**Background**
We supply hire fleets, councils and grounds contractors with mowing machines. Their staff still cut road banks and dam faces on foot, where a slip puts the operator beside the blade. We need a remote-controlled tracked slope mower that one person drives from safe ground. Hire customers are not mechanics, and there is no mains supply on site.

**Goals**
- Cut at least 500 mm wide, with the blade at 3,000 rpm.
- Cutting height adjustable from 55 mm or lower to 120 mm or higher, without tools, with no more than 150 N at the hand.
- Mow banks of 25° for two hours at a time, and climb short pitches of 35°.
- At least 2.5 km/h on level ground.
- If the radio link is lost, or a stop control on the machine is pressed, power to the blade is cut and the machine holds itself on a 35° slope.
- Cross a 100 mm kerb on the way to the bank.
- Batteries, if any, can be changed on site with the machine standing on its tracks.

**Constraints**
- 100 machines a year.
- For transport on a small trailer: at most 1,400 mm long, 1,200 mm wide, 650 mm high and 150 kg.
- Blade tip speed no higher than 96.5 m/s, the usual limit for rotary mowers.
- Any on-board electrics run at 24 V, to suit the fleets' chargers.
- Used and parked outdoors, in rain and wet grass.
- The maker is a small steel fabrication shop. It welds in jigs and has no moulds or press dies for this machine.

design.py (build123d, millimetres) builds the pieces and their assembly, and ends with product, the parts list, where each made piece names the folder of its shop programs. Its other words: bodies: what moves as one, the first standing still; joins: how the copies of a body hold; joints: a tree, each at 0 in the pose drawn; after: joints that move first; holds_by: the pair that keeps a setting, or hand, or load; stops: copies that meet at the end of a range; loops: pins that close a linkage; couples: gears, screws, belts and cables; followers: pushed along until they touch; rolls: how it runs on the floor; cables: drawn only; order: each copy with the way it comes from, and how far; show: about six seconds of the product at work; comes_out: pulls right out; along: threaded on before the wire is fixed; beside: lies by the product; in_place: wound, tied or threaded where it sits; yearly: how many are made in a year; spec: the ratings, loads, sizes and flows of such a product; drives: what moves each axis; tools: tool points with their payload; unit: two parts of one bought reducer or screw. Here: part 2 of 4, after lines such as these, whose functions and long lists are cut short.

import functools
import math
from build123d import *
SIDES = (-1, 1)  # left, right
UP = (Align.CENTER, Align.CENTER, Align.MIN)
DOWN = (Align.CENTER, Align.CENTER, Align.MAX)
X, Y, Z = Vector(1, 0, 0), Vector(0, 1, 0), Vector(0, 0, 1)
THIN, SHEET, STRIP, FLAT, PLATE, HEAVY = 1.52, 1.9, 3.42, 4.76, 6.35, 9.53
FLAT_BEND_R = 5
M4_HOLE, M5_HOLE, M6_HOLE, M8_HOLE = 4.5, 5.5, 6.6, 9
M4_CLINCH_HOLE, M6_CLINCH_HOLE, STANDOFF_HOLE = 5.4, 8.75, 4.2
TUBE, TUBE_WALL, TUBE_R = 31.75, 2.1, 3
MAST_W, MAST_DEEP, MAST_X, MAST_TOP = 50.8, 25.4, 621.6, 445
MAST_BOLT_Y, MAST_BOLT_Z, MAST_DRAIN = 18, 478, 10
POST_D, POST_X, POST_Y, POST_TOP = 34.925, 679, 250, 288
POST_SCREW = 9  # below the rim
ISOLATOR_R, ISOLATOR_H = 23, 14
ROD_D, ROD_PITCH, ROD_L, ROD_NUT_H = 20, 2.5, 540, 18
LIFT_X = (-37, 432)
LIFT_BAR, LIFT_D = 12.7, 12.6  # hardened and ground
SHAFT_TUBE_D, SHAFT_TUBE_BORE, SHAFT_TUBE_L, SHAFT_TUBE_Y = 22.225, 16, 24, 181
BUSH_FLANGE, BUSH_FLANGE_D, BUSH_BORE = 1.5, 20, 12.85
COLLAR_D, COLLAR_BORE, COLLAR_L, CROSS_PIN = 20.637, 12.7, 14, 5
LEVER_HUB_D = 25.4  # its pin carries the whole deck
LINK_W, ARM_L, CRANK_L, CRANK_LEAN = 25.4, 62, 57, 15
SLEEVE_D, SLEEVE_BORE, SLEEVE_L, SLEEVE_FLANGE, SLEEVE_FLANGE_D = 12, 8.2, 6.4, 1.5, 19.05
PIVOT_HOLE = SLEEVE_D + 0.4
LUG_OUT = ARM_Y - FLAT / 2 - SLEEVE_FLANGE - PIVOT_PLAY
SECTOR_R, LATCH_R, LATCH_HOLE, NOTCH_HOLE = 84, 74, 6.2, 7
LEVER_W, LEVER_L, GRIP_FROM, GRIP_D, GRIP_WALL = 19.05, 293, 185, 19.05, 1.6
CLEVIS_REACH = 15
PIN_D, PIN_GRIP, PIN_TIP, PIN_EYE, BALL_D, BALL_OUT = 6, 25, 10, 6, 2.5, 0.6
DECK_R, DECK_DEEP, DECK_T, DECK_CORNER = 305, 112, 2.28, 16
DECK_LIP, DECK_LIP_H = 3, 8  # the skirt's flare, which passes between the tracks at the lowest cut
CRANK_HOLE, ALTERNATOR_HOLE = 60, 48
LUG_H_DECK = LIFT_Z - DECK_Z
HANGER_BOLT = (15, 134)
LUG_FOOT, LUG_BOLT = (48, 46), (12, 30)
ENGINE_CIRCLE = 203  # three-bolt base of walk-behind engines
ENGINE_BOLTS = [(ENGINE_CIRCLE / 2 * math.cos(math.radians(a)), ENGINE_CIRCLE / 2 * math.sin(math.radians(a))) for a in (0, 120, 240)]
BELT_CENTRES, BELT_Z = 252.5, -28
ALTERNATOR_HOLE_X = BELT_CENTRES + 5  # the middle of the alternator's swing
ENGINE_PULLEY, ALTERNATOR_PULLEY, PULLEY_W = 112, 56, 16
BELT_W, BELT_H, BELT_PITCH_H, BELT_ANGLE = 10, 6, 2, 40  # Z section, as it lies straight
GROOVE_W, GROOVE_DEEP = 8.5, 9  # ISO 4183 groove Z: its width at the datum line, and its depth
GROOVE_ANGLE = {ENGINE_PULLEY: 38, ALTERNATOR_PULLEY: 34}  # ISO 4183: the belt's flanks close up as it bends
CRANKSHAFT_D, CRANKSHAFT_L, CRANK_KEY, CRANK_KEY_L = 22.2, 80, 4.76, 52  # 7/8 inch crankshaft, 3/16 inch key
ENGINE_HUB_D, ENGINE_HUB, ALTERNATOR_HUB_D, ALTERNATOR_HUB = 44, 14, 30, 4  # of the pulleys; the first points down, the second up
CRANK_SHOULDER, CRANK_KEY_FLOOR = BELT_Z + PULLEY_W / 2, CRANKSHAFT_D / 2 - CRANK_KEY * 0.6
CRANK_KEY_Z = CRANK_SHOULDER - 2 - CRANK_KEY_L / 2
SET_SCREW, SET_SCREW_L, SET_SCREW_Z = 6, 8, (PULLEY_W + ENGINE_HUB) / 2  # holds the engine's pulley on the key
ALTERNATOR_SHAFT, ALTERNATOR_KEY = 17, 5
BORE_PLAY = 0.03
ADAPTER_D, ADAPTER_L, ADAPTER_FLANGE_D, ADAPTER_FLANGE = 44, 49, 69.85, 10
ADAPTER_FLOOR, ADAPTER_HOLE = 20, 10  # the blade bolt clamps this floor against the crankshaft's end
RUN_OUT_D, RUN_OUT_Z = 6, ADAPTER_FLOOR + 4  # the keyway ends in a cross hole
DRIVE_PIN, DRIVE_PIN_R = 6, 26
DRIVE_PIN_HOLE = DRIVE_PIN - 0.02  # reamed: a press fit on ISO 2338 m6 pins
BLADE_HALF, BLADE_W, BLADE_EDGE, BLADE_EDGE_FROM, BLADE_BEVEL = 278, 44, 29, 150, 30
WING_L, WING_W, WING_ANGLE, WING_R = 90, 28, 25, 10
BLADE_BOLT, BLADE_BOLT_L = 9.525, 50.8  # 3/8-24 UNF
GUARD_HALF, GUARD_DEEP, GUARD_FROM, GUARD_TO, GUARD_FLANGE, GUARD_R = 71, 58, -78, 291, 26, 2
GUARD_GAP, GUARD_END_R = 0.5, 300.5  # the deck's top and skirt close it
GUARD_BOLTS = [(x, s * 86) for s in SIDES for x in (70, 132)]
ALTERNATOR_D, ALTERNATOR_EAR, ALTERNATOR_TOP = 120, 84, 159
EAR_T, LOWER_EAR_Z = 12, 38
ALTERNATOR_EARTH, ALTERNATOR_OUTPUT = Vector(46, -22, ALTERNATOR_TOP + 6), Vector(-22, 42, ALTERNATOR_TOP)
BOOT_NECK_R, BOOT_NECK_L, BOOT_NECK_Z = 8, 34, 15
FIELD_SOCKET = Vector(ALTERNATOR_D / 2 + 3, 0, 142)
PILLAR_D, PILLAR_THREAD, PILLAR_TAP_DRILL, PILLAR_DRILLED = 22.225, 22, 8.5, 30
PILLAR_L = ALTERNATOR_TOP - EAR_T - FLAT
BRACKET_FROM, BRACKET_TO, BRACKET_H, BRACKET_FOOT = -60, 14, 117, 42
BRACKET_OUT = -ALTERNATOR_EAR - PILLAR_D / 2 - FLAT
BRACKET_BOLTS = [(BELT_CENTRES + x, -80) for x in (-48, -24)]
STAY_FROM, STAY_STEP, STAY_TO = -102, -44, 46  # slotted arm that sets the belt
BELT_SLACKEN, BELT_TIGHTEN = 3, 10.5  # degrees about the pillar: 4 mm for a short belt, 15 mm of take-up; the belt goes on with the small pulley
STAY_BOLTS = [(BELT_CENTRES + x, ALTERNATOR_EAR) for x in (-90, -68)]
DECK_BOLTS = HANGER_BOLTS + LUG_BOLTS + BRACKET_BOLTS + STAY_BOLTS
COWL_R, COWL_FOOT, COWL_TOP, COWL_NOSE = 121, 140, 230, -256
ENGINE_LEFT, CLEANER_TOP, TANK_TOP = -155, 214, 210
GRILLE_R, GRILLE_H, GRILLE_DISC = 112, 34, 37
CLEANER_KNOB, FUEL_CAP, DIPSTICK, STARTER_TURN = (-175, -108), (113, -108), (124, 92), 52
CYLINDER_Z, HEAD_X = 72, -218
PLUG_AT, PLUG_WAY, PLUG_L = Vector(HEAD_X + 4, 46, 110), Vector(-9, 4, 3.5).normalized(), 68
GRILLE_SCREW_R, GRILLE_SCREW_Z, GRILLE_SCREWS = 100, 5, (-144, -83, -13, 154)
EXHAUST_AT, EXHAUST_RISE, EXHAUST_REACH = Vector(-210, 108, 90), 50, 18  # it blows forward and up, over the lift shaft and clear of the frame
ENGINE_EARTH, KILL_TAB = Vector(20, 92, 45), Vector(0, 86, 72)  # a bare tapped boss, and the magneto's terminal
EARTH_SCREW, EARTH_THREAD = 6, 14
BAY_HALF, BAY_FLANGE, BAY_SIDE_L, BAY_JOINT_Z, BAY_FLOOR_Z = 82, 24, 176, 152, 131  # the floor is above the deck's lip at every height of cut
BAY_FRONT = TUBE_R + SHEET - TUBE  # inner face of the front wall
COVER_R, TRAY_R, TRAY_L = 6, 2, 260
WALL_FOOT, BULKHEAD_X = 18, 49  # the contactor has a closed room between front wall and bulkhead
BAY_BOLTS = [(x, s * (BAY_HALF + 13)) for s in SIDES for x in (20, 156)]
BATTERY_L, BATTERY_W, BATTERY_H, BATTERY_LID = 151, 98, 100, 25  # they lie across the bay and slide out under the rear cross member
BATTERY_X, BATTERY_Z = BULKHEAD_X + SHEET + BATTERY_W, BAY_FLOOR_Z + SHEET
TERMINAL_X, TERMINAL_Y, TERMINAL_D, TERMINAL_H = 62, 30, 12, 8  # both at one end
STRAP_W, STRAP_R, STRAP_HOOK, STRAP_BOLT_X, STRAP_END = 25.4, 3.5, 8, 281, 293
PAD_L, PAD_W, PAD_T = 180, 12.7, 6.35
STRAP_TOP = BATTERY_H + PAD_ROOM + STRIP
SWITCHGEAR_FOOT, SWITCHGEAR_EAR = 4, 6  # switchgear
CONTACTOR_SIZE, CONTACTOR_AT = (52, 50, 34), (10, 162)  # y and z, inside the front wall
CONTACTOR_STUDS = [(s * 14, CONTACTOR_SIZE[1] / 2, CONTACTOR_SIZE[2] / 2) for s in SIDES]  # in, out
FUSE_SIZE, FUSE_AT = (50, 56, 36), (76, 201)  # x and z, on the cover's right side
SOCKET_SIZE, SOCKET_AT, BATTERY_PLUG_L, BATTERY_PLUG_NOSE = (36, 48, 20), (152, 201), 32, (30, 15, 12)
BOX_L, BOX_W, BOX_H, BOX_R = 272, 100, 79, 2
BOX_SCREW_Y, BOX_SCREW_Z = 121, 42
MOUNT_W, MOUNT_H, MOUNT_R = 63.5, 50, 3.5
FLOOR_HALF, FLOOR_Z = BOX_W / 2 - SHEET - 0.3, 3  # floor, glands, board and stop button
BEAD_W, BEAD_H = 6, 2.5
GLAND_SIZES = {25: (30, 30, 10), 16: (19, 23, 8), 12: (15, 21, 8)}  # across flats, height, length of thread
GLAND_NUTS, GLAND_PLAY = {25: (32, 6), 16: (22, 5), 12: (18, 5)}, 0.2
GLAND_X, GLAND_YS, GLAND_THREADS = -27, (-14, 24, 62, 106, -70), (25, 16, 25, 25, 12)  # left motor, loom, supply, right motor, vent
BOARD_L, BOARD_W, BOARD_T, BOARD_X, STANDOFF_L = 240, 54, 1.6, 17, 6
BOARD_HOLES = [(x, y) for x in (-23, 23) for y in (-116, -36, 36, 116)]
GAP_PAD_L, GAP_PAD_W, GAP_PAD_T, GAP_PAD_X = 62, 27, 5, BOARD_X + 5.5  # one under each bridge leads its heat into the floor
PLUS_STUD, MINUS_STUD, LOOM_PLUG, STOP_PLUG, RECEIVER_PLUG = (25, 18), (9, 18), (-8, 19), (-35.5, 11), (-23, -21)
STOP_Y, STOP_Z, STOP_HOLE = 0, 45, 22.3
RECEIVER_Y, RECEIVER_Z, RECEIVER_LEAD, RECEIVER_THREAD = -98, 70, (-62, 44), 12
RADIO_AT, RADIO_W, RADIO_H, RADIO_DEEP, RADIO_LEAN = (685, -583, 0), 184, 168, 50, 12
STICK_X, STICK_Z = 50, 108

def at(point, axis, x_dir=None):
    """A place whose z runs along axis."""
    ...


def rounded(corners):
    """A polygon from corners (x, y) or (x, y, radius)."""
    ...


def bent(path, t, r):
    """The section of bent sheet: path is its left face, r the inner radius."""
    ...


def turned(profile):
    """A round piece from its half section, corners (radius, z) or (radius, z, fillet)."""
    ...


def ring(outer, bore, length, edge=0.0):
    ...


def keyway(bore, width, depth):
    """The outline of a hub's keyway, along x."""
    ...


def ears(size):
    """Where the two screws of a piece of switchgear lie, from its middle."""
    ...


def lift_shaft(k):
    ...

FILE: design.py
def make_rear_lift_shaft():
    return lift_shaft(1)


def make_shaft_bush():
    r, bore, end = SHAFT_TUBE_BORE / 2 + 0.04, BUSH_BORE / 2, SHAFT_TUBE_L
    return turned([(bore, -BUSH_FLANGE), (BUSH_FLANGE_D / 2, -BUSH_FLANGE), (BUSH_FLANGE_D / 2, 0), (r, 0), (r, end - 0.5), (r - 0.5, end), (bore, end)])


def pinned_collar(outer):
    with BuildPart() as collar:
        with Locations((0, 0, -COLLAR_L / 2)):
            add(ring(outer, COLLAR_BORE, COLLAR_L, 0.3))
        Cylinder(CROSS_PIN / 2, 2 * outer, rotation=(90, 0, 0), mode=Mode.SUBTRACT)
    return collar.part


def make_shaft_collar():
    return pinned_collar(COLLAR_D)


def make_lever_hub():
    return pinned_collar(LEVER_HUB_D)


def link(length, first, second):
    """A flat link along y, with a hole at each end."""
    with BuildPart() as bar:
        with BuildSketch():
            with Locations((0, length / 2)):
                RectangleRounded(LINK_W, length + LINK_W, 9)
            Circle(first / 2, mode=Mode.SUBTRACT)
            with Locations((0, length)):
                Circle(second / 2, mode=Mode.SUBTRACT)
        extrude(amount=FLAT / 2, both=True)
    return bar.part


def make_lift_arm():
    return link(ARM_L, LIFT_D + 0.4, PIVOT_HOLE)


def make_lift_crank():
    return link(CRANK_L, LIFT_D + 0.4, M8_HOLE)


def make_tie_bar():
    return link(LIFT_X[1] - LIFT_X[0], PIVOT_HOLE, PIVOT_HOLE)


def make_pivot_sleeve():
    r, bore = SLEEVE_D / 2, SLEEVE_BORE / 2
    return turned([(bore, -SLEEVE_FLANGE), (SLEEVE_FLANGE_D / 2, -SLEEVE_FLANGE), (SLEEVE_FLANGE_D / 2, 0), (r, 0), (r, SLEEVE_L - 0.3), (r - 0.3, SLEEVE_L), (bore, SLEEVE_L)])


def make_height_lever():
    with BuildPart() as lever:
        with BuildSketch():
            Rectangle(LEVER_W, GRIP_FROM, align=(Align.CENTER, Align.MIN))
            Rectangle(12.4, GRIP_FROM + 30, align=(Align.CENTER, Align.MIN))  # tang for the grip
            Circle(LINK_W / 2 + 2)
            Circle(LIFT_D / 2 + 0.2, mode=Mode.SUBTRACT)
            with Locations((0, LATCH_R)):
                Circle(LATCH_HOLE / 2, mode=Mode.SUBTRACT)
        extrude(amount=HEAVY / 2, both=True)
    return lever.part


def make_lever_grip():
    return ring(GRIP_D, GRIP_D - 2 * GRIP_WALL, LEVER_L - GRIP_FROM)


def make_lever_clevis():
    """Reaches from the lever over the sector's rim; y from the shaft, z inboard."""
    top = SECTOR_R + 1.5 + STRIP
    with BuildPart() as clevis:
        with BuildSketch(Plane.YZ):
            add(bent([(LATCH_R - 10, CLEVIS_REACH), (top, CLEVIS_REACH), (top, 0)], STRIP, 3.5))
        extrude(amount=LEVER_W / 2, both=True)
        fillet(clevis.edges().filter_by(Axis.Z).group_by(Axis.Y)[0], 6)
        with Locations((0, LATCH_R, CLEVIS_REACH)):
            Hole(LATCH_HOLE / 2, STRIP)
    return clevis.part


# Deck, belt drive and blade


def deck_path():
    """The outer face of the deck, from the crank hole to the lip."""
    return [(CRANK_HOLE / 2, 0), (DECK_R - 2, 0), (DECK_R, DECK_LIP_H - DECK_DEEP), (DECK_R + DECK_LIP, 1 - DECK_DEEP)]


def make_deck():
    with BuildPart() as deck:
        with BuildSketch(Plane.XZ):
            add(bent(deck_path(), DECK_T, DECK_CORNER - DECK_T))
        revolve(axis=Axis.Z)
        with Locations(*ENGINE_BOLTS, *DECK_BOLTS):
            Hole(M8_HOLE / 2, DECK_T)
        with Locations(*GUARD_BOLTS):
            Hole(M6_HOLE / 2, DECK_T)
        with Locations((ALTERNATOR_HOLE_X, 0)):
            Hole(ALTERNATOR_HOLE / 2, DECK_T)
    return deck.part


def lug_outline(front, rear):
    """Side view of an upright that ends at a deck pivot."""
    top = LUG_H_DECK + LINK_W / 2
    with BuildSketch() as outline:
        add(rounded([(front, -1), (rear, -1), (rear, 16), (LINK_W / 2, top - 30), (LINK_W / 2, top, 9), (-LINK_W / 2, top, 9), (-LINK_W / 2, top - 30), (front, 16)]))
        with Locations((0, LUG_H_DECK)):
            Circle(M8_HOLE / 2, mode=Mode.SUBTRACT)
    return outline.sketch


def make_deck_hanger():
    high = 2 * LUG_H_DECK
    with BuildPart() as hanger:
        with BuildSketch(Plane.YZ):
            add(bent([(LUG_OUT, high), (LUG_OUT, 0), (-LUG_OUT, 0), (-LUG_OUT, high)], FLAT, FLAT_BEND_R))
        extrude(amount=LUG_FOOT[0], both=True)
        extrude(Plane.XZ * lug_outline(-LINK_W / 2, HANGER_BOLT[0] + 12), amount=2 * LUG_OUT, both=True, mode=Mode.INTERSECT)
        with Locations(*[(HANGER_BOLT[0], s * HANGER_BOLT[1], FLAT) for s in SIDES]):
            Hole(M8_HOLE / 2, FLAT)
    return hanger.part


def make_deck_lug():
    with BuildPart() as lug:
        with BuildSketch(Plane.YZ):
            add(bent([(0, 2 * LUG_H_DECK), (0, 0), (-LUG_FOOT[1], 0)], FLAT, FLAT_BEND_R))
        extrude(amount=LUG_FOOT[0], both=True)
        extrude(Plane.XZ * lug_outline(-LUG_FOOT[0] / 2, LUG_FOOT[0] / 2), amount=2 * LUG_FOOT[1], both=True, mode=Mode.INTERSECT)
        with Locations(*[(k * LUG_BOLT[0], -LUG_BOLT[1], FLAT) for k in SIDES]):
            Hole(M8_HOLE / 2, FLAT)
    return lug.part


def make_alternator_bracket():
    with BuildPart() as bracket:
        with BuildSketch(Plane.YZ.offset(BRACKET_FROM)):
            add(bent([(BRACKET_OUT + BRACKET_FOOT, 0), (BRACKET_OUT, 0), (BRACKET_OUT, BRACKET_H)], FLAT, FLAT_BEND_R))
        extrude(amount=BRACKET_TO - BRACKET_FROM)
        fillet(bracket.edges().filter_by(Axis.Y).group_by(Axis.Z)[-1], 4)
        with Locations(*[(x - BELT_CENTRES, y, FLAT) for x, y in BRACKET_BOLTS]):
            Hole(M8_HOLE / 2, FLAT)
    return bracket.part


def make_alternator_pillar():
    with BuildPart() as pillar:
        Cylinder(PILLAR_D / 2, PILLAR_L - 2 * FLAT_BEND_R, align=DOWN)
        chamfer(pillar.edges().filter_by(GeomType.CIRCLE), 0.5)
        Hole(5, PILLAR_THREAD)
        add(turned([(0, 0), (0, -PILLAR_DRILLED), (PILLAR_TAP_DRILL / 2, 0.3 * PILLAR_TAP_DRILL - PILLAR_DRILLED), (PILLAR_TAP_DRILL / 2, 0)]), mode=Mode.SUBTRACT)
    return pillar.part


def make_belt_stay():
    with BuildPart() as stay:
        with BuildSketch(Plane.XZ):
            add(bent([(STAY_FROM, FLAT), (STAY_STEP - FLAT, FLAT), (STAY_STEP - FLAT, LOWER_EAR_Z), (STAY_TO, LOWER_EAR_Z)], FLAT, FLAT_BEND_R))
        extrude(amount=LINK_W / 2, both=True)
        with BuildSketch():
            SlotArc(Pos(0, -2 * ALTERNATOR_EAR) * Edge.make_circle(2 * ALTERNATOR_EAR, start_angle=90 - BELT_TIGHTEN, end_angle=90 + BELT_SLACKEN), M8_HOLE)
            with Locations(*[(x - BELT_CENTRES, 0) for x, _ in STAY_BOLTS]):
                Circle(M8_HOLE / 2)
        extrude(amount=LOWER_EAR_Z, mode=Mode.SUBTRACT)
    return stay.part


def groove(pitch_d):
    """Corners of a V groove, from its lower lip to its upper one."""
    r, slope = pitch_d / 2 + BELT_PITCH_H, math.tan(math.radians(GROOVE_ANGLE[pitch_d] / 2))
    lip = GROOVE_W / 2 + BELT_PITCH_H * slope
    floor = lip - GROOVE_DEEP * slope
    return [(r, -lip), (r - GROOVE_DEEP, -floor), (r - GROOVE_DEEP, floor), (r, lip)]


def pulley(pitch_d, shaft, key, hub_d, hub):
    r, bore, half = pitch_d / 2 + BELT_PITCH_H, (shaft + BORE_PLAY) / 2, PULLEY_W / 2
    top = half + hub
    with BuildPart() as wheel:
        add(turned([(bore + 0.3, -half), (r - 0.5, -half), (r, -half + 0.5), *groove(pitch_d), (r, half - 0.5), (r - 0.5, half), (hub_d / 2, half), (hub_d / 2, top),
                    (bore + 0.3, top), (bore, top - 0.3), (bore, -half + 0.3)]))
        extrude(keyway(shaft, key, key / 2), amount=top, both=True, mode=Mode.SUBTRACT)
    return wheel.part


def make_engine_pulley():
    with BuildPart() as wheel:
        add(pulley(ENGINE_PULLEY, CRANKSHAFT_D, CRANK_KEY, ENGINE_HUB_D, ENGINE_HUB))
        with Locations(at((0, 0, SET_SCREW_Z), X)):
            Cylinder(SET_SCREW / 2, ENGINE_HUB_D, align=UP, mode=Mode.SUBTRACT)
    return wheel.part


def make_alternator_pulley():
    return pulley(ALTERNATOR_PULLEY, ALTERNATOR_SHAFT, ALTERNATOR_KEY, ALTERNATOR_HUB_D, ALTERNATOR_HUB)


def make_belt():
    r1, r2 = ENGINE_PULLEY / 2, ALTERNATOR_PULLEY / 2
    a = math.asin((r1 - r2) / BELT_CENTRES)
    first, second = (r1 * math.sin(a), r1 * math.cos(a)), (BELT_CENTRES + r2 * math.sin(a), r2 * math.cos(a))
    low = BELT_W / 2 - BELT_H * math.tan(math.radians(BELT_ANGLE / 2))
    with BuildPart() as belt:
        with BuildLine() as pitch_line:
            Line(first, second)
            ThreePointArc(second, (BELT_CENTRES + r2, 0), (second[0], -second[1]))
            Line((second[0], -second[1]), (first[0], -first[1]))
            ThreePointArc((first[0], -first[1]), (-r1, 0), first)
        with BuildSketch(Plane(origin=(*first, 0), x_dir=(math.sin(a), math.cos(a), 0), z_dir=(math.cos(a), -math.sin(a), 0))):
            add(rounded([(BELT_PITCH_H, -BELT_W / 2), (BELT_PITCH_H, BELT_W / 2), (BELT_PITCH_H - BELT_H, low), (BELT_PITCH_H - BELT_H, -low)]))
        sweep(path=pitch_line.wire())
    return belt.part


def make_belt_guard():
    """Hangs from the deck's underside, z = 0, and runs out to the skirt; keeps grass off the belt."""
    out, relief = GUARD_HALF + GUARD_FLANGE, THIN + GUARD_R + 1
    first, last, low = GUARD_BOLTS[0][0] - 14, GUARD_BOLTS[1][0] + 12, relief - GUARD_DEEP
    with BuildPart() as guard:
        with BuildSketch(Plane.YZ.offset(GUARD_TO)):
            add(bent([(GUARD_HALF, low), (GUARD_HALF, -GUARD_DEEP), (-GUARD_HALF, -GUARD_DEEP), (-GUARD_HALF, low)], THIN, GUARD_R))
        extrude(amount=GUARD_FROM + relief - GUARD_TO)
        with BuildSketch(*[Plane.XZ.offset(s * (GUARD_HALF - THIN / 2)) for s in SIDES]):  # side walls, notched round the flanges
            add(rounded([(GUARD_FROM, low), (GUARD_TO, low), (GUARD_TO, -GUARD_GAP, DECK_CORNER - 2), (GUARD_FROM, -GUARD_GAP)]))
            with Locations(((first + last) / 2, 0)):
                Rectangle(last - first + 4, 2 * relief + 2, mode=Mode.SUBTRACT)
        extrude(amount=THIN / 2, both=True)
        with BuildSketch(Plane.YZ.offset(first)):
            add(bent([(out, -THIN), (GUARD_HALF, -THIN), (GUARD_HALF, -GUARD_DEEP), (-GUARD_HALF, -GUARD_DEEP), (-GUARD_HALF, -THIN), (-out, -THIN)], THIN, GUARD_R))
        extrude(amount=last - first)
        with BuildSketch(Plane.XZ):  # front wall
            add(bent([(0, -GUARD_DEEP), (GUARD_FROM, -GUARD_DEEP), (GUARD_FROM, low)], THIN, GUARD_R))
        extrude(amount=GUARD_HALF - relief, both=True)
        with Locations((GUARD_FROM + THIN / 2, 0, low)):
            Box(THIN, 2 * (GUARD_HALF - THIN - GUARD_GAP), -low - GUARD_GAP, align=UP)
        with BuildSketch(Plane.XY.offset(-GUARD_DEEP)):  # the floor's end follows the skirt
            Circle(GUARD_END_R)
            Rectangle(DECK_R, 2 * (GUARD_HALF - relief), align=(Align.MIN, Align.CENTER), mode=Mode.INTERSECT)
        extrude(amount=THIN)
        with Locations(*GUARD_BOLTS):
            Hole(M6_HOLE / 2, THIN)
        Hole(ADAPTER_D / 2 + 2)
    return guard.part


def make_blade_adapter():
    bore, hole = (CRANKSHAFT_D + BORE_PLAY) / 2, ADAPTER_HOLE / 2
    with BuildPart() as adapter:
        add(turned([(hole, 0), (ADAPTER_FLANGE_D / 2, 0), (ADAPTER_FLANGE_D / 2, ADAPTER_FLANGE), (ADAPTER_D / 2, ADAPTER_FLANGE + 4), (ADAPTER_D / 2, ADAPTER_L - 1),
                    (ADAPTER_D / 2 - 1, ADAPTER_L), (bore + 0.5, ADAPTER_L), (bore, ADAPTER_L - 0.5), (bore, ADAPTER_FLOOR), (hole, ADAPTER_FLOOR)]))
        extrude(Plane.XY.offset(RUN_OUT_Z) * keyway(CRANKSHAFT_D, CRANK_KEY, CRANK_KEY / 2), amount=ADAPTER_L, mode=Mode.SUBTRACT)
        with Locations(at((0, 0, RUN_OUT_Z), X)):
            Cylinder(RUN_OUT_D / 2, ADAPTER_D, align=UP, mode=Mode.SUBTRACT)
        with Locations(*[(0, s * DRIVE_PIN_R, 0) for s in SIDES]):
            Cylinder(DRIVE_PIN_HOLE / 2, ADAPTER_L, align=UP, mode=Mode.SUBTRACT)
    return adapter.part


def blade_blank():
    """Before its edges are ground. It turns clockwise, seen from above."""
    half, wing = BLADE_W / 2, Vector(WING_W, 0).rotate(Axis.Z, WING_ANGLE)
    with BuildPart() as end:
        with BuildSketch():
            add(rounded([(0, -half), (BLADE_EDGE_FROM, -half, 20), (BLADE_EDGE_FROM + 14, -BLADE_EDGE), (BLADE_HALF, -BLADE_EDGE), (BLADE_HALF, half - 6),
                         (BLADE_HALF - WING_L - 20, half - 6, 20), (BLADE_HALF - WING_L - 45, half, 20), (0, half)]))
            with Locations((DRIVE_PIN_R, 0)):
                Circle(DRIVE_PIN / 2 + 0.2, mode=Mode.SUBTRACT)
        extrude(amount=STRIP)
        with BuildSketch(Plane.YZ.offset(BLADE_HALF)):  # lift wing
            add(bent([(0, STRIP), (half, STRIP), (half + wing.X, STRIP + wing.Y)], STRIP, WING_R))
        extrude(amount=-WING_L)
    with BuildPart() as blade:
        with PolarLocations(0, 2):
            add(end.part)
        Hole(BLADE_BOLT / 2 + 0.25)
    return blade.part


def make_blade():
    run = STRIP / math.tan(math.radians(BLADE_BEVEL))
    with BuildPart() as bevel:
        with BuildSketch(Plane.YZ.offset(BLADE_EDGE_FROM - 10)):
            add(rounded([(-BLADE_EDGE, 0), (-BLADE_EDGE + 2 * run, 2 * STRIP), (-BLADE_EDGE, 2 * STRIP)]))
        extrude(amount=BLADE_HALF)
    with BuildPart() as blade:
        add(blade_blank())
        with PolarLocations(0, 2):
            add(bevel.part, mode=Mode.SUBTRACT)
    return blade.part


def make_blade_washer():
    """Wide enough to keep the drive pins in."""
    return ring(2 * (DRIVE_PIN_R + DRIVE_PIN), BLADE_BOLT + 0.5, FLAT)


# Engine: one bought unit, its inside


def cowl_outline():
    with BuildSketch() as outline:
        add(rounded([(COWL_NOSE, 42, 22), (COWL_NOSE, -44, 22), (-222, -68, 60), (-40, -96), (0, 0), (-22, COWL_R - 2.1), (-190, 88, 130)]))
        Circle(COWL_R)
        fillet(outline.vertices().sort_by_distance((-78, -92, 0))[0], 60)
    return outline.sketch


def make_crankcase():
    with BuildPart() as case:
        with BuildSketch():
            Circle(88)
            with PolarLocations(ENGINE_CIRCLE / 2 - 12, 3):
                SlotOverall(52, 28)
        extrude(amount=22)
        Cylinder(80, COWL_FOOT - 6, align=UP)
        with Locations((-70, 0, CYLINDER_Z)):
            Box(-HEAD_X - 70, 76, 76, align=(Align.MAX, Align.CENTER, Align.CENTER))
        with BuildSketch(*[Plane.YZ.offset(x) for x in range(HEAD_X + 4, -84, 11)]):  # cooling fins
            with Locations((0, CYLINDER_Z)):
                RectangleRounded(106, 100, 14)
        extrude(amount=3)
        extrude(Plane.XY.offset(COWL_FOOT) * cowl_outline(), amount=-6)
        with Locations(at(ENGINE_EARTH, Y)):
            Cylinder(8, 20, align=DOWN)
            Hole(EARTH_SCREW / 2, EARTH_THREAD)
        with Locations(KILL_TAB):
            Box(12, 16, 8, align=(Align.MAX, Align.CENTER, Align.CENTER))
        with Locations((0, 0, 14)):
            Cylinder(70, 104, align=UP, mode=Mode.SUBTRACT)
        with Locations(at((0, 0, CYLINDER_Z), -X)):
            Cylinder(34, 180, align=UP, mode=Mode.SUBTRACT)
        Hole(12.75)
        with Locations(*ENGINE_BOLTS):
            Cylinder(4, 22, align=UP, mode=Mode.SUBTRACT)
    return case.part


def make_crankshaft():
    """With its flywheel and fan."""
    r, shoulder = CRANKSHAFT_D / 2, CRANK_SHOULDER
    with BuildPart() as shaft:
        add(turned([(0, 30 - CRANKSHAFT_L), (BLADE_BOLT / 2, 30 - CRANKSHAFT_L), (BLADE_BOLT / 2, -CRANKSHAFT_L), (r - 0.8, -CRANKSHAFT_L), (r, 0.8 - CRANKSHAFT_L), (r, shoulder),
                    (12.7, shoulder), (12.7, 14.1), (20, 14.1), (20, 40), (48, 40), (48, 100), (20, 100), (20, 117.9), (12.7, 117.9), (12.7, 150), (86, 150), (86, 180),
                    (30, 180), (30, 215), (0, 215)]))
        with Locations((0, 0, 180)):
            with PolarLocations(68, 16):
                Box(36, 3, 28, align=UP)
        with BuildSketch(Plane.YZ.offset(CRANK_KEY_FLOOR)):
            with Locations((0, CRANK_KEY_Z)):
                SlotOverall(CRANK_KEY_L, CRANK_KEY, rotation=90)
        extrude(amount=CRANK_KEY, mode=Mode.SUBTRACT)
    return shaft.part


def make_engine_cowl():
    with BuildPart() as cowl:
        extrude(Plane.XY.offset(COWL_FOOT) * cowl_outline(), amount=COWL_TOP - COWL_FOOT)
        fillet(cowl.edges().group_by(Axis.Z)[-1], 15)
        with BuildSketch(Plane.XY.offset(COWL_FOOT)):
            add(cowl_outline())
            offset(amount=-4)
        extrude(amount=COWL_TOP - COWL_FOOT - 12, mode=Mode.SUBTRACT)
        Hole(GRILLE_R - 12)
        with BuildSketch(Plane.XY.offset(COWL_TOP)):  # recess for the maker's plate
            add(rounded([(-234, -20, 3), (-128, -44, 3), (-134, 0, 100), (-128, 44, 3), (-234, 20, 3)]))
        extrude(amount=-1, mode=Mode.SUBTRACT)
    return cowl.part


def make_fan_grille():
    with BuildPart() as grille:
        add(turned([(0, GRILLE_H), (GRILLE_DISC + 22, GRILLE_H, 110), (GRILLE_R, 8, 6), (GRILLE_R, -4), (GRILLE_R - 6, -4), (GRILLE_R - 6, 0), (GRILLE_R - 12, 0),
                    (GRILLE_R - 12, 8), (GRILLE_DISC + 21, GRILLE_H - 5, 100), (0, GRILLE_H - 5)]))
        with BuildSketch():
            for k in range(7, 0, -1):
                Circle(GRILLE_DISC + 9 * k)
                Circle(GRILLE_DISC + 9 * k - 5, mode=Mode.SUBTRACT)
            with PolarLocations(0, 3, 30):
                Rectangle(2 * GRILLE_R, 11, mode=Mode.SUBTRACT)
        extrude(amount=GRILLE_H, mode=Mode.SUBTRACT)
        with Locations(*[Rot(0, 0, angle) * Pos(GRILLE_SCREW_R, 0, GRILLE_SCREW_Z) for angle in GRILLE_SCREWS]):  # screw pockets
            Box(22, 20, GRILLE_SCREW_Z, align=DOWN)
            Box(26, 16, GRILLE_H, align=UP, mode=Mode.SUBTRACT)
        with Locations((0, 0, -COWL_TOP)):
            add(make_engine_cowl(), mode=Mode.SUBTRACT)
    return grille.part


def make_air_cleaner():
    with BuildPart() as cleaner:
        with BuildSketch(Plane.XY.offset(CLEANER_TOP)):
            add(rounded([(-236, -62, 14), (-248, ENGINE_LEFT, 46), (-32, ENGINE_LEFT, 13), (-32, -62, 13)]))
        extrude(amount=-82)
        fillet(cleaner.edges().group_by(Axis.Z)[-1], 12)
        fillet(cleaner.edges().group_by(Axis.Z)[0], 8)
        extrude(cowl_outline(), amount=COWL_TOP, mode=Mode.SUBTRACT)
        with Locations((*CLEANER_KNOB, CLEANER_TOP)):  # knob that holds the lid
            add(turned([(0, 0), (18, 0), (18, 7), (15, 13, 2), (0, 13)]))
            with Locations(Rot(0, 0, 50)):
                Box(28, 10, 27, align=UP)
        fillet(cleaner.edges().group_by(Axis.Z)[-1], 3)
    return cleaner.part


def make_fuel_tank():
    outline = rounded([(-30, ENGINE_LEFT, 12), (150, ENGINE_LEFT, 64), (150, 70, 14), (-30, 70, 12)])
    with BuildPart() as tank:
        extrude(Plane.XY.offset(TANK_TOP) * outline, amount=-88)
        fillet(tank.edges().group_by(Axis.Z)[-1] + tank.edges().group_by(Axis.Z)[0], 11)
        with Locations((FUEL_CAP[0], FUEL_CAP[1] - 12, TANK_TOP)):  # scallop that drains spilt fuel outward
            Cone(42, 48, 16, align=DOWN, mode=Mode.SUBTRACT)
        with BuildSketch(Plane.XY.offset(TANK_TOP - 32)):  # welded seam
            add(outline)
            offset(amount=2)
        extrude(amount=6)
        with Locations(*[(x, ENGINE_LEFT, TANK_TOP - 26) for x in (40, 56)]):
            Box(2, 3.6, 10, align=UP)
        with Locations((*FUEL_CAP, TANK_TOP - 18)):
            Cylinder(26, 22, align=UP)
        extrude(cowl_outline(), amount=COWL_TOP, mode=Mode.SUBTRACT)
    return tank.part


def make_fuel_cap():
    with BuildPart() as cap:
        add(turned([(0, 0), (29, 0), (29, 5), (27, 7), (26, 34, 5), (0, 36)]))
        with Locations((0, 0, 8)):
            with PolarLocations(30, 8):
                Cylinder(5, 30, align=UP, mode=Mode.SUBTRACT)
    return cap.part


def make_valve_cover():
    with BuildPart() as cover:
        with BuildSketch(Plane.YZ):
            RectangleRounded(92, 66, 12)
        extrude(amount=-30)
        fillet(cover.edges().group_by(Axis.X)[0], 7)
        with Locations(*[(-30, y, -8) for y in range(-24, 25, 12)]):
            Box(3, 4, 22, mode=Mode.SUBTRACT)
    return cover.part


def make_spark_plug():
    """With its screened cap."""
    with BuildPart() as plug:
        with Locations(at((0, 0, 0), PLUG_WAY)):
            add(turned([(0, -6), (5, -6), (5, 30), (10, 32), (10, PLUG_L, 4), (0, PLUG_L)]))
        split(bisect_by=Plane.YZ, keep=Keep.BOTTOM)
    return plug.part


def make_carburettor():
    """With the choke plate in front and the float bowl below."""
    with BuildPart() as carburettor:
        with Locations((-190, -88, 112)):
            Box(56, 70, 40)
            fillet(carburettor.edges().filter_by(Axis.Z), 8)
            with Locations((0, -12, -20)):
                Cylinder(21, 30, align=DOWN)
        with Locations((-243, -108, 110)):
            Box(2, 62, 32)
        with Locations((-228, -130, 110)):
            Box(32, 18, 20)
        with Locations((-216, -122, 110)):
            Cylinder(9, 28)
    return carburettor.part


def make_silencer():
    """Its tail pipe is cut off upright, so that rain doesn't fall in."""
    with BuildPart() as silencer:
        with Locations((-150, 95, 78)):
            Box(120, 84, 92)
        fillet(silencer.edges(), 16)
        with Locations(at(EXHAUST_AT, -X.rotate(Axis.Y, EXHAUST_RISE), Y) * Pos(0, 0, -20)):
            Cylinder(12, 70, align=UP)
            Cylinder(10, 70, align=UP, mode=Mode.SUBTRACT)
        split(bisect_by=Plane.YZ.offset(EXHAUST_AT.X - EXHAUST_REACH))
    return silencer.part


def make_engine_screw():
    """Its flanged head."""
    with BuildPart() as screw:
        Cylinder(5.5, 1, align=UP)
        add(hexagon(8, 5))
    return screw.part


def make_oil_filler():
    with BuildPart() as filler:
        with BuildLine() as path:
            FilletPolyline((DIPSTICK[0] * 0.4, DIPSTICK[1] * 0.4, 60), (*DIPSTICK, 60), (*DIPSTICK, 200), radius=25)
        with BuildSketch(Plane.XY.offset(200)):
            with Locations(DIPSTICK):
                Circle(10)
        sweep(path=path.line)
        Cylinder(80, COWL_FOOT, align=UP, mode=Mode.SUBTRACT)
    return filler.part


def make_dipstick():
    with BuildPart() as cap:
        add(turned([(0, 0), (18, 0), (18, 16, 3), (0, 16)]))
        Box(8, 34, 28, align=UP)
        fillet(cap.edges().group_by(Axis.Z)[-1], 3)
    return cap.part


def make_starter_handle():
    """Along x from the rope's eye in the cowl."""
    with BuildPart() as handle:
        with BuildSketch():
            add(rounded([(0, -9), (16, -10, 12), (32, -36, 6), (52, -34, 9), (57, 0, 90), (52, 34, 9), (32, 36, 6), (16, 10, 12), (0, 9)]))
        extrude(amount=13, both=True)
        fillet(handle.edges().group_by(Axis.Z)[-1].filter_by(lambda e: e.center().X > 1), 5)
        with BuildSketch(Plane.XY.offset(13)):  # ribbed pocket round the rope's knot
            with Locations((42, 0)):
                RectangleRounded(14, 50, 5)
                with GridLocations(0, 7, 1, 6):
                    Rectangle(14, 2, mode=Mode.SUBTRACT)
        extrude(amount=-5, mode=Mode.SUBTRACT)
    return handle.part


# Alternator: one bought unit, its inside


def make_alternator_housing():
    r, top = ALTERNATOR_D / 2, ALTERNATOR_TOP
    with BuildPart() as housing:
        add(turned([(0, 14), (26, 14), (30, 24), (r, 24, 12), (r, 72), (r - 2, 72), (r - 2, 98), (r, 98), (r, top, 6), (22, top), (20, top + 24, 2), (14, top + 24), (14, top + 16), (0, top + 16)]))
        with BuildSketch(Plane.XY.offset(top)):
            add(rounded([(-r + 8, -22), (-16, -ALTERNATOR_EAR - 18, 20), (16, -ALTERNATOR_EAR - 18, 20), (r - 8, -22)]))
        extrude(amount=-EAR_T)
        with BuildSketch(Plane.XY.offset(LOWER_EAR_Z)):
            add(rounded([(26, 40), (10, ALTERNATOR_EAR + 12, 11), (-10, ALTERNATOR_EAR + 12, 11), (-26, 40)]))
        extrude(amount=EAR_T)
        with Locations((0, 0, top)):
            with PolarLocations(37, 2, 45):
                Box(34, 5, 7, align=UP)
            with PolarLocations(40, 4):
                Box(9, 22, 10, mode=Mode.SUBTRACT)  # cooling slots
        with Locations(FIELD_SOCKET):
            Box(14, 20, 14)
        with Locations(ALTERNATOR_EARTH):
            Cylinder(7, 12, align=DOWN)
            Hole(EARTH_SCREW / 2, EARTH_THREAD)
        with Locations((0, 0, 122), (0, 0, 56)):
            with PolarLocations(r, 12, 15):
                Box(10, 9, 18, mode=Mode.SUBTRACT)
        with Locations((0, 0, 40)):
            Cylinder(46, 90, align=UP, mode=Mode.SUBTRACT)
        Cylinder(10.05, 146, align=UP, mode=Mode.SUBTRACT)
        with Locations((0, -ALTERNATOR_EAR, top)):
            Hole(5.25, EAR_T)
        with Locations((0, ALTERNATOR_EAR, LOWER_EAR_Z + EAR_T)):
            Hole(M8_HOLE / 2, EAR_T)
    return housing.part


def make_alternator_rotor():
    r, shoulder, foot = ALTERNATOR_SHAFT / 2, BELT_Z + PULLEY_W / 2 + ALTERNATOR_HUB, BELT_Z - PULLEY_W / 2
    with BuildPart() as rotor:
        add(turned([(0, foot - 17), (6, foot - 17), (6, foot + 1), (r - 0.5, foot + 1), (r, foot + 1.5), (r, shoulder), (10, shoulder), (10, 40.1), (16, 40.1), (16, 58), (45.4, 58),
                    (45.4, 112), (16, 112), (16, 129.9), (10, 129.9), (10, 144), (0, 144)]))
        with BuildSketch(Plane.YZ.offset(r - 3)):
            with Locations((0, BELT_Z + 2)):
                SlotOverall(12, ALTERNATOR_KEY, rotation=90)
        extrude(amount=ALTERNATOR_KEY, mode=Mode.SUBTRACT)
    return rotor.part


def make_terminal_boot():
    with BuildPart() as boot:
        add(turned([(0, 0), (13, 0), (13, 26, 7), (0, 26)]))
        with Locations(at((0, 0, BOOT_NECK_Z), X)):
            Cylinder(BOOT_NECK_R, BOOT_NECK_L, align=UP)
    return boot.part


def make_boot_tie():
    with BuildPart() as tie:
        with BuildSketch(Plane.YZ.offset(16)):
            with Locations((0, BOOT_NECK_Z)):
                Circle(BOOT_NECK_R + 1.1)
                with Locations((0, BOOT_NECK_R + 2)):
                    Rectangle(5, 4)
                Circle(BOOT_NECK_R, mode=Mode.SUBTRACT)
        extrude(amount=3.6)
    return tie.part


# Battery bay


def make_battery_tray():
    top, out, front = BAY_JOINT_Z - BAY_FLOOR_Z, BAY_HALF + BAY_FLANGE, BAY_FRONT + TRAY_R
    rim = top - SHEET - TRAY_R - 1
    with BuildPart() as tray:
        with BuildSketch(Plane.YZ.offset(front)):
            add(bent([(out, top - SHEET), (BAY_HALF, top - SHEET), (BAY_HALF, 0), (-BAY_HALF, 0), (-BAY_HALF, top - SHEET), (-out, top - SHEET)], SHEET, TRAY_R))
        extrude(amount=BAY_SIDE_L - front)
        with BuildSketch(Plane.YZ.offset(BAY_SIDE_L)):
            add(bent([(BAY_HALF, rim), (BAY_HALF, 0), (-BAY_HALF, 0), (-BAY_HALF, rim)], SHEET, TRAY_R))
        extrude(amount=TRAY_L - BAY_SIDE_L)
        with BuildSketch():  # tongue for the strap's foot
            add(rounded([(TRAY_L, -2 * STRAP_W), (STRAP_END, -STRAP_W / 2, 6), (STRAP_END, STRAP_W / 2, 6), (TRAY_L, 2 * STRAP_W)]))
            with Locations((STRAP_BOLT_X, 0)):
                Circle(M6_CLINCH_HOLE / 2, mode=Mode.SUBTRACT)
        extrude(amount=SHEET)
        with Locations(*[(x, y, top) for x, y in BAY_BOLTS]):
            Hole(M6_HOLE / 2, SHEET)
    return tray.part


def make_battery_strap():
    """Hooks into the bulkhead, and runs over the batteries and down behind them to one bolt."""
    back = BATTERY_X + BATTERY_W + 0.3 + STRIP
    with BuildPart() as strap:
        with BuildSketch(Plane.XZ):
            add(bent([(BULKHEAD_X - STRAP_HOOK, STRAP_TOP), (back, STRAP_TOP), (back, STRIP), (STRAP_END + 2, STRIP)], STRIP, STRAP_R))
        extrude(amount=STRAP_W / 2, both=True)
        ends = strap.edges().filter_by(Axis.Z).group_by(Axis.X)
        fillet(ends[0] + ends[-1], 4)
        with BuildSketch():
            with Locations((STRAP_BOLT_X, 0)):
                SlotOverall(M6_HOLE + 4, M6_HOLE)
        extrude(amount=STRIP, mode=Mode.SUBTRACT)
    return strap.part


def make_battery_pad():
    """Foam, squeezed by a quarter under the strap and on each side."""
    with BuildPart() as pad:
        Box(PAD_L, PAD_W, PAD_T, align=DOWN)
    return pad.part

def make_battery():
    with BuildPart() as battery:
        Box(BATTERY_L, BATTERY_W, BATTERY_H, align=UP)
        fillet(battery.edges().filter_by(Axis.Z), 4)
        with Locations((0, 0, BATTERY_H - BATTERY_LID)):  # seam of the lid
            Box(BATTERY_L + 1, BATTERY_W + 1, 1.5, mode=Mode.SUBTRACT)
            Box(BATTERY_L - 3, BATTERY_W - 3, 1.5)
        with Locations(*[(TERMINAL_X, k * TERMINAL_Y, BATTERY_H) for k in SIDES]):
            Cylinder(TERMINAL_D / 2, TERMINAL_H, align=UP)
    return battery.part


def make_battery_boot():
    """The leads leave along x."""
    with BuildPart() as boot:
        add(turned([(TERMINAL_D / 2 - 0.3, 0), (10, 0), (10, TERMINAL_H + 3, 2), (0, TERMINAL_H + 3), (0, TERMINAL_H), (TERMINAL_D / 2 - 0.3, TERMINAL_H)]))
        Box(12, 8, TERMINAL_H, align=(Align.MIN, Align.CENTER, Align.MIN), mode=Mode.SUBTRACT)
    return boot.part


def switchgear(size):
    with BuildPart() as unit:
        Box(size[0] + 4 * SWITCHGEAR_EAR, size[1], SWITCHGEAR_FOOT, align=UP)
        Box(*size, align=UP)
        with Locations(*[(ear, 0) for ear in ears(size)]):
            Hole(M4_HOLE / 2)
    return unit.part


def make_contactor():
    with BuildPart() as contactor:
        add(switchgear(CONTACTOR_SIZE))
        with Locations(*[at(stud, Y) for stud in CONTACTOR_STUDS]):
            Cylinder(TERMINAL_D / 2, TERMINAL_H, align=UP)
    return contactor.part


def make_fuse_box():
    """Its lid covers the fuses and both busbars; the leads enter at the ends."""
    with BuildPart() as box:
        add(switchgear(FUSE_SIZE))
        with Locations((0, 0, FUSE_SIZE[2])):
            Box(FUSE_SIZE[0] + 2, FUSE_SIZE[1] + 2, 6, align=UP)
        fillet(box.edges().group_by(Axis.Z)[-1], 2)
    return box.part


def make_battery_plug():
    """Drawn in its socket; the leads leave along y."""
    with BuildPart() as plug:
        with Locations((0, SOCKET_SIZE[1] / 2, SOCKET_SIZE[2] / 2)):
            Box(SOCKET_SIZE[0], BATTERY_PLUG_L, SOCKET_SIZE[2] - 4, align=(Align.CENTER, Align.MIN, Align.CENTER))
            fillet(plug.edges().filter_by(Axis.Y), 3)
            Box(*BATTERY_PLUG_NOSE, align=(Align.CENTER, Align.MAX, Align.CENTER))
    return plug.part


def make_battery_socket():
    with BuildPart() as socket:
        add(switchgear(SOCKET_SIZE))
        add(make_battery_plug(), mode=Mode.SUBTRACT)
    return socket.part


def make_isolator():
    """Its spigot sits in the post; a terminal stands out to each side."""
    spigot = POST_D / 2 - TUBE_WALL - 0.15
    with BuildPart() as isolator:
        add(turned([(0, -16), (spigot, -16), (spigot, 0), (ISOLATOR_R, 0), (ISOLATOR_R, ISOLATOR_H, 1), (17, ISOLATOR_H), (17, 22, 2), (0, 22)]))
        with Locations(at((0, 0, ISOLATOR_H / 2), X)):
            Cylinder(TERMINAL_D / 2, 2 * (ISOLATOR_R + TERMINAL_H))
        with Locations((0, 0, ISOLATOR_H)):
            with PolarLocations(19.6, 4, 45):
                Cylinder(2.2, 2.5, align=UP)  # screw heads
        with Locations(at((0, 4, -POST_SCREW), Y)):
            Cylinder(2.5, spigot, align=UP, mode=Mode.SUBTRACT)
        add(turned([(0, 11.9), (8.1, 11.9), (8.1, 16.1), (4.05, 16.1), (4.05, 22), (0, 22)]), mode=Mode.SUBTRACT)  # room for the knob's cam
    return isolator.part


def make_isolator_knob():
    return turned([(0, -10), (8, -10), (8, -6), (4, -6), (4, 0.1), (15, 0.1), (15, 8, 3), (0, 9)])


# Control box


def make_control_box():
    """Front, roof and back; a plate is welded all round to each end."""
    x = BOX_W / 2
    with BuildPart() as box:
        with BuildSketch(Plane.XZ):
            add(bent([(-x, 0), (-x, BOX_H), (x, BOX_H), (x, 0)], SHEET, BOX_R))
        extrude(amount=BOX_L / 2 - SHEET, both=True)
        with BuildSketch(Plane.YZ):
            with Locations(*[(s * BOX_SCREW_Y, BOX_SCREW_Z) for s in SIDES]):
                Circle(M4_HOLE / 2)
        extrude(amount=x, both=True, mode=Mode.SUBTRACT)
        with BuildSketch(Plane.YZ):
            with Locations((STOP_Y, STOP_Z)):
                Circle(STOP_HOLE / 2)
            with Locations(RECEIVER_LEAD):
                Circle((RECEIVER_THREAD + GLAND_PLAY) / 2)
        extrude(amount=x, mode=Mode.SUBTRACT)
    return box.part


def make_box_end():
    x, r = BOX_W / 2, BOX_R + SHEET
    with BuildPart() as end:
        with BuildSketch():
            add(rounded([(-x, 0), (x, 0), (x, BOX_H, r), (-x, BOX_H, r)]))
        extrude(amount=SHEET / 2, both=True)
    return end.part


def make_box_mount():
    """A channel whose top is folded over."""
    half, top, relief = MOUNT_W / 2, MOUNT_H / 2, STRIP + MOUNT_R + 1
    with BuildPart() as mount:
        with BuildSketch(Plane.XY.offset(-top)):
            add(bent([(MAST_DEEP, -half), (0, -half), (0, half), (MAST_DEEP, half)], STRIP, MOUNT_R))
        extrude(amount=MOUNT_H - relief)
        with BuildSketch(Plane.XZ):
            add(bent([(0, 0), (0, top), (MAST_DEEP, top)], STRIP, MOUNT_R))
        extrude(amount=half - relief, both=True)
        with BuildSketch(Plane.YZ.offset(MAST_DEEP)):  # beyond the bends, sides and top meet
            with Locations((0, top - STRIP / 2)):
                Rectangle(MOUNT_W - 2 * STRIP - 1, STRIP)
            with GridLocations(MOUNT_W - STRIP, 0, 2, 1):
                Rectangle(STRIP, MOUNT_H)
        extrude(amount=relief - MAST_DEEP)
        with Locations(*[at((0, s * MAST_BOLT_Y, 0), -X) for s in SIDES]):
            Hole(M6_CLINCH_HOLE / 2, STRIP)
    return mount.part


def make_box_floor():
    half, screw = BOX_L / 2 - SHEET - 0.6, BOX_SCREW_Z - FLOOR_Z
    ear = screw + 10
    with BuildPart() as floor:
        with BuildSketch(Plane.XZ):
            add(bent([(FLOOR_HALF, ear), (FLOOR_HALF, 0), (-FLOOR_HALF, 0), (-FLOOR_HALF, ear)], SHEET, BOX_R))
        extrude(amount=half, both=True)
        with BuildSketch(Plane.YZ):
            with Locations((0, 16)):
                RectangleRounded(2 * BOX_SCREW_Y - 24, 2 * ear, 5, align=(Align.CENTER, Align.MIN))
            with Locations(*[(s * BOX_SCREW_Y, screw) for s in SIDES]):
                Circle(M4_CLINCH_HOLE / 2)
        extrude(amount=BOX_W, both=True, mode=Mode.SUBTRACT)
        for y, d in zip(GLAND_YS, GLAND_THREADS):
            with Locations((GLAND_X, y, SHEET)):
                Hole((d + GLAND_PLAY) / 2, SHEET)
        with Locations(*[(BOARD_X + x, y, SHEET) for x, y in BOARD_HOLES]):
            Hole(STANDOFF_HOLE / 2, SHEET)
    return floor.part


def make_floor_seal():
    """A bead laid all round between floor and walls, behind the walls' drip edge."""
    with BuildPart() as bead:
        Box(BOX_W - 2 * SHEET, BOX_L - 2 * SHEET, BEAD_H, align=DOWN)
        Box(BOX_W - 2 * (SHEET + BEAD_W), BOX_L - 2 * (SHEET + BEAD_W), BEAD_H, align=DOWN, mode=Mode.SUBTRACT)
    return bead.part


def make_gap_pad():
    """As it is cut; the board squeezes it by a sixth."""
    with BuildPart() as pad:
        Box(GAP_PAD_W, GAP_PAD_L, GAP_PAD_T, align=UP)
    return pad.part


def make_controller_board():
    """Two H-bridges, the microcontroller and the safety outputs; x runs across the machine."""
    with BuildPart() as board:
        with BuildSketch():
            RectangleRounded(BOARD_L, BOARD_W, 2)
            with Locations(*[(y, x) for x, y in BOARD_HOLES]):
                Circle(1.6, mode=Mode.SUBTRACT)
            with Locations(PLUS_STUD, MINUS_STUD):
                Circle(2.65, mode=Mode.SUBTRACT)
        extrude(amount=BOARD_T)
    return board.part


def make_receiver():
    with BuildPart() as receiver:
        Box(40, 26, 14, align=UP)
        fillet(receiver.edges().filter_by(Axis.Z) + receiver.edges().group_by(Axis.Z)[-1], 2)
    return receiver.part


def make_gland(d, cable_d):
    """Its shoulder lies on the panel at z = 0, and its seal is closed on the cable."""
    flats, height, thread_l = GLAND_SIZES[d]
    r = flats / 2 - 0.2
    with BuildPart() as gland:
        add(turned([(0, -thread_l), (d / 2, -thread_l), (d / 2, 0), (d / 2 + 0.6, 0), (d / 2 + 0.6, 9), (r, 9), (r, height, d / 4), (0, height)]))
        add(hexagon(flats, 6))
        Hole(cable_d / 2 + 0.05)
    return gland.part


def make_gland_nut(d):
    return make_nut(d, *GLAND_NUTS[d])


def make_box_vent(d):
    """A membrane under its cap lets the sealed box breathe."""
    with BuildPart() as vent:
        add(hexagon(GLAND_NUTS[d][0], 6))
        add(shank(d, GLAND_SIZES[d][2]))
        Cylinder(d / 4, d, align=DOWN, mode=Mode.SUBTRACT)
    return vent.part


def make_grommet(hole, bore):
    r, flange = hole / 2, hole / 2 + 2
    return turned([(bore / 2, 2), (bore / 2, -SHEET - 2), (flange, -SHEET - 2, 1), (flange, -SHEET), (r, -SHEET), (r, 0), (flange, 0), (flange, 2, 1)])


def make_cable_tie(loop):
    """Round the cross member and the cables under it."""
    half = TUBE / 2
    inside = rounded([(half, half, TUBE_R), (-half, half, TUBE_R), (-half, -half - loop, 7), (half, -half - loop, 7)])
    with BuildPart() as tie:
        with BuildSketch():
            add(inside)
            offset(amount=1.3)
            with Locations((half + 3, -6)):
                Rectangle(6, 8)
            add(inside, mode=Mode.SUBTRACT)
        extrude(amount=3.8, both=True)
    return tie.part


# Transmitter: one bought unit; its face lies in the plane y = 0 before it leans back

RADIO_FACE = Plane(origin=(0, 0, 0), x_dir=X, z_dir=-Y.rotate(Axis.X, -RADIO_LEAN))


def make_transmitter():
    half = RADIO_W / 2
    outline = rounded([(-half, -12, 16), (half, -12, 16), (half, RADIO_H - 16, 14), (40, RADIO_H, 20), (-40, RADIO_H, 20), (-half, RADIO_H - 16, 14)])
    with BuildPart() as case:
        with BuildSketch(RADIO_FACE):
            add(outline)
        extrude(amount=-RADIO_DEEP)
        fillet(case.edges().filter_by(lambda e: abs(e.tangent_at(0.5).dot(RADIO_FACE.z_dir)) < 0.1), 8)
        with BuildSketch(RADIO_FACE.offset(-RADIO_DEEP / 2)):  # seam between the shells
            Rectangle(2 * RADIO_W, 3 * RADIO_H)
            add(offset(outline, -0.8, mode=Mode.PRIVATE), mode=Mode.SUBTRACT)
        extrude(amount=1, mode=Mode.SUBTRACT)
        split(bisect_by=Plane.XY)
        with BuildSketch(RADIO_FACE):  # raised top panel
            add(rounded([(-24, 136, 3), (24, 136, 3), (32, RADIO_H - 9, 2), (-32, RADIO_H - 9, 2)]))
        extrude(amount=2.5)
        with BuildSketch(RADIO_FACE.offset(-RADIO_DEEP + 8)):  # carrying handle
            add(rounded([(-58, RADIO_H - 12), (58, RADIO_H - 12), (40, RADIO_H + 62, 8), (-40, RADIO_H + 62, 8)]))
            add(rounded([(-48, RADIO_H - 12), (48, RADIO_H - 12), (33, RADIO_H + 53, 4), (-33, RADIO_H + 53, 4)]), mode=Mode.SUBTRACT)
        extrude(amount=9)
        with Locations(RADIO_FACE.location * at((0, RADIO_H - 2, -20), Y)):  # aerial
            add(turned([(0, 0), (10, 0), (10, 7), (5.5, 14), (4.5, 60), (3.5, 118, 2), (0, 118)]))
        with Locations(*[RADIO_FACE.location * at((s * 74, RADIO_H - 16, -22), Vector(s * 0.5, 1, 0)) for s in SIDES]):
            Cylinder(2.5, 26, align=UP)  # switches
    return case.part


def make_transmitter_bezels():
    with BuildPart() as bezels:
        with BuildSketch(RADIO_FACE):
            with Locations((0, STICK_Z - 6)):
                RectangleRounded(RADIO_W - 22, 62, 8)
            with Locations((0, 40)):
                RectangleRounded(124, 44, 7)
                Rectangle(24, 80, align=(Align.CENTER, Align.MIN))
                Rectangle(50, 32, mode=Mode.SUBTRACT)  # display
            for s in SIDES:
                add(rounded([(s * 80, STICK_Z), (s * 80, 144, 3), (s * 36, 156, 3), (s * 36, STICK_Z)][::s]))
        extrude(amount=2)
        with Locations(*[RADIO_FACE.location * Pos(s * STICK_X, STICK_Z, 0) for s in SIDES]):
            Cylinder(32, 6, align=UP)
            Cylinder(25, 6, align=UP, mode=Mode.SUBTRACT)
        with Locations(*[RADIO_FACE.location * Pos(s * 44, z, 0) for s in SIDES for z in (32, 48)]):
            Cylinder(5, 5, align=UP)  # keys
        with BuildSketch(RADIO_FACE):  # trims and power switch
            with Locations(*[(s * 12, STICK_Z - 8) for s in SIDES], (0, STICK_Z - 22)):
                RectangleRounded(6, 12, 1)
            with Locations(*[(s * STICK_X, STICK_Z - 35) for s in SIDES]):
                RectangleRounded(12, 5, 1)
        extrude(amount=5)
        with Locations(RADIO_FACE.location * at((-1.5, STICK_Z + 4, 6.5), X)):
            add(ring(11, 6, 3))  # eye for the neck strap
        with Locations(*[RADIO_FACE.location * Pos(s * 52, 146, 0) for s in SIDES]):
            add(turned([(0, 0), (4, 0), (4, 5), (1.2, 5), (2, 16, 1), (0, 16)]))  # toggles
    return bezels.part


def make_stick():
    return turned([(0, 0), (12, 0), (9, 6), (2, 9), (2, 18), (4.5, 19), (4.5, 32, 1), (0, 32)])


# Standard parts

HEXAGONS = {4: (7, 2.8, 3.2, 5), 6: (10, 4, 5.2, 7), 8: (13, 5.3, 6.8, 9.2), 10: (16, 6.4, 8.4, 11.4), 12: (18, 7.5, 10.8, 14.4), 16: (24, 10, 14.8, 19.6),
            20: (30, 12.5, ROD_NUT_H, 0), BLADE_BOLT: (14.3, 6, 0, 0)}  # across flats; heights of head, nut and lock nut
WASHERS = {8: (16, 8.4, 1.6), 10: (20, 10.5, 2), 12: (24, 13, 2.5), 16: (30, 17, 3)}  # ISO 7089
WASHER_T = {d: size[2] for d, size in WASHERS.items()}


def hexagon(flats, height):
    corner, edge = flats / math.sqrt(3), flats * 0.06
    with BuildPart() as head:
        with BuildSketch():
            RegularPolygon(corner, 6)
        extrude(amount=height)
        add(turned([(0, 0), (flats / 2, 0), (corner + 0.1, edge), (corner + 0.1, height - edge), (flats / 2, height), (0, height)]), mode=Mode.INTERSECT)
    return head.part


def shank(d, length):
    return turned([(0, 0), (0, -length), (d / 2 - 0.5, -length), (d / 2, 0.5 - length), (d / 2, 0)])


@functools.cache
def make_bolt(d, length):
    with BuildPart() as bolt:
        add(hexagon(*HEXAGONS[d][:2]))
        add(shank(d, length))
    return bolt.part


@functools.cache
def make_pan_screw(d, length):
    head, high = {3: (5.6, 2.4), 4: (8, 3.1), 5: (9.5, 3.7)}[d]
    with BuildPart() as screw:
        add(turned([(0, 0), (head / 2, 0), (head / 2, high, high / 2), (0, high)]))
        add(shank(d, length))
        with Locations((0, 0, high)):
            with PolarLocations(0, 2, 0, 180):
                Box(d, d / 5, high, mode=Mode.SUBTRACT)
    return screw.part


def make_cap_screw(d, length):
    with BuildPart() as screw:
        add(turned([(0, 0), (d - 1, 0), (d - 1, d, 0.6), (0, d)]))
        add(shank(d, length))
        with BuildSketch(Plane.XY.offset(d)):
            RegularPolygon((d - 1) / 2, 6, major_radius=False)
        extrude(amount=-0.55 * d, mode=Mode.SUBTRACT)
    return screw.part


def make_set_screw():
    with BuildPart() as screw:
        add(shank(SET_SCREW, SET_SCREW_L))
        with BuildSketch():
            RegularPolygon(SET_SCREW / 4, 6, major_radius=False)
        extrude(amount=-SET_SCREW / 2, mode=Mode.SUBTRACT)
    return screw.part


def make_nut(d, flats, height):
    with BuildPart() as nut:
        add(hexagon(flats, height))
        Hole(d / 2)
    return nut.part


@functools.cache
def make_lock_nut(d):
    flats, _, height, overall = HEXAGONS[d]
    with BuildPart() as nut:
        add(hexagon(flats, height))
        with Locations((0, 0, height)):
            Cone(flats * 0.47, flats * 0.4, overall - height, align=UP)
        Hole(d / 2)
    return nut.part


def make_washer(d):
    return ring(*WASHERS[d])


def make_clinch_nut(d):
    body, neck, high = {4: (7.9, M4_CLINCH_HOLE, 2), 6: (11.1, M6_CLINCH_HOLE, 4.1)}[d]
    return turned([(d / 2, -0.9), (neck / 2, -0.9), (neck / 2, 0), (body / 2, 0), (body / 2, high), (d / 2, high)])


def make_key(width, length):
    with BuildPart() as key:
        with BuildSketch():
            SlotOverall(length, width)
        extrude(amount=width)
    return key.part


def make_dowel():
    with BuildPart() as dowel:
        Cylinder(DRIVE_PIN / 2, 12, align=UP)
        chamfer(dowel.edges().filter_by(GeomType.CIRCLE), 0.4)
    return dowel.part


def make_rod():
    return shank(ROD_D, ROD_L)


def make_height_pin():
    """Its sprung ball lies just past the clevis."""
    r, end = PIN_D / 2, -PIN_GRIP - PIN_TIP
    with BuildPart() as pin:
        add(turned([(0, end), (r, end, 2), (r, 0), (5, 0), (5, 2), (r, 2), (r, PIN_EYE + 3, 1), (0, PIN_EYE + 3)]))
        with Locations(at((0, 0, PIN_EYE), X)):
            Cylinder(1.25, PIN_D, mode=Mode.SUBTRACT)
        with Locations(at((-1, 0, -PIN_GRIP - BALL_D / 2), X)):
            Cylinder(BALL_D / 2 + 0.03, PIN_D, align=UP, mode=Mode.SUBTRACT)
    return pin.part


def make_detent_ball():
    with BuildPart() as ball:
        Sphere(BALL_D / 2)
    return ball.part


def make_pull_ring():
    with BuildPart() as pull:
        with Locations((0, -11.75)):
            Torus(11.75, 0.75)
    return pull.part


def make_grip_plug():
    bore = GRIP_D / 2 - GRIP_WALL
    ribs = [corner for z in (-10, -7.5, -5, -2.5) for corner in ((bore - 1.2, z), (bore + 0.3, z + 0.5), (bore + 0.3, z + 0.9), (bore - 1.2, z + 0.9))]
    return turned([(0, 1.4), (bore - 2.4, 1.4), (bore - 2.4, -11), (bore - 1.2, -11), *ribs, (bore - 1.2, 0), (GRIP_D / 2, 0), (GRIP_D / 2, 3, 1.2), (0, 3)])


# Catalogue units

RING_D, RING_HOLE, RING_T = 12, 6.4, 1
RING_NECK, RING_AXIS, RING_SLEEVE_D, RING_SLEEVE_L = 13, 2.8, 6.7, 13.5


def make_ring_terminal():
    """The lead leaves along x."""
    with BuildPart() as terminal:
        with BuildSketch():
            Circle(RING_D / 2)
            Rectangle(RING_NECK, 4.8, align=(Align.MIN, Align.CENTER))
            Circle(RING_HOLE / 2, mode=Mode.SUBTRACT)
        extrude(amount=RING_T)
        with Locations(at((RING_NECK - 0.8, 0, RING_AXIS), X)):
            add(ring(2 * RING_AXIS, 2 * (RING_AXIS - RING_T), 6.2))
    return terminal.part


def make_ring_sleeve():
    with BuildPart() as sleeve:
        with Locations(at((RING_NECK, 0, RING_AXIS), X)):
            add(ring(RING_SLEEVE_D, 2 * RING_AXIS, RING_SLEEVE_L))
    return sleeve.part


SPRING_PIN_D = CROSS_PIN  # nominal diameter: that of the drilled hole
SPRING_PIN_L, LEVER_PIN_L = 20, 24  # lengths
SPRING_PIN_WALL = 1.0  # wall thickness
SPRING_PIN_CHAMFER = 1.0  # length of the tapered ends
SPRING_PIN_SLOT = 0.6  # slot width, fitted


def make_spring_pin(length):
    with BuildPart() as pin:
        with Locations((0, 0, -length / 2)):
            Cylinder(SPRING_PIN_D / 2, length)
            chamfer(pin.edges().filter_by(GeomType.CIRCLE), SPRING_PIN_CHAMFER, 0.5 * SPRING_PIN_WALL)
            Cylinder(SPRING_PIN_D / 2 - SPRING_PIN_WALL, length, mode=Mode.SUBTRACT)
        with Locations((0, -SPRING_PIN_D / 2, -length / 2)):
            Box(SPRING_PIN_SLOT, SPRING_PIN_D, length, mode=Mode.SUBTRACT)
    return pin.part


EMERGENCY_STOP_D = 22  # threaded body in the hole
EMERGENCY_STOP_COLLAR = 29.5  # collar diameter
EMERGENCY_STOP_COLLAR_H = 11  # collar height
EMERGENCY_STOP_HEAD = 30  # mushroom head diameter
EMERGENCY_STOP_HEAD_H = 19  # head height
EMERGENCY_STOP_RISE = 39  # head's top above the panel
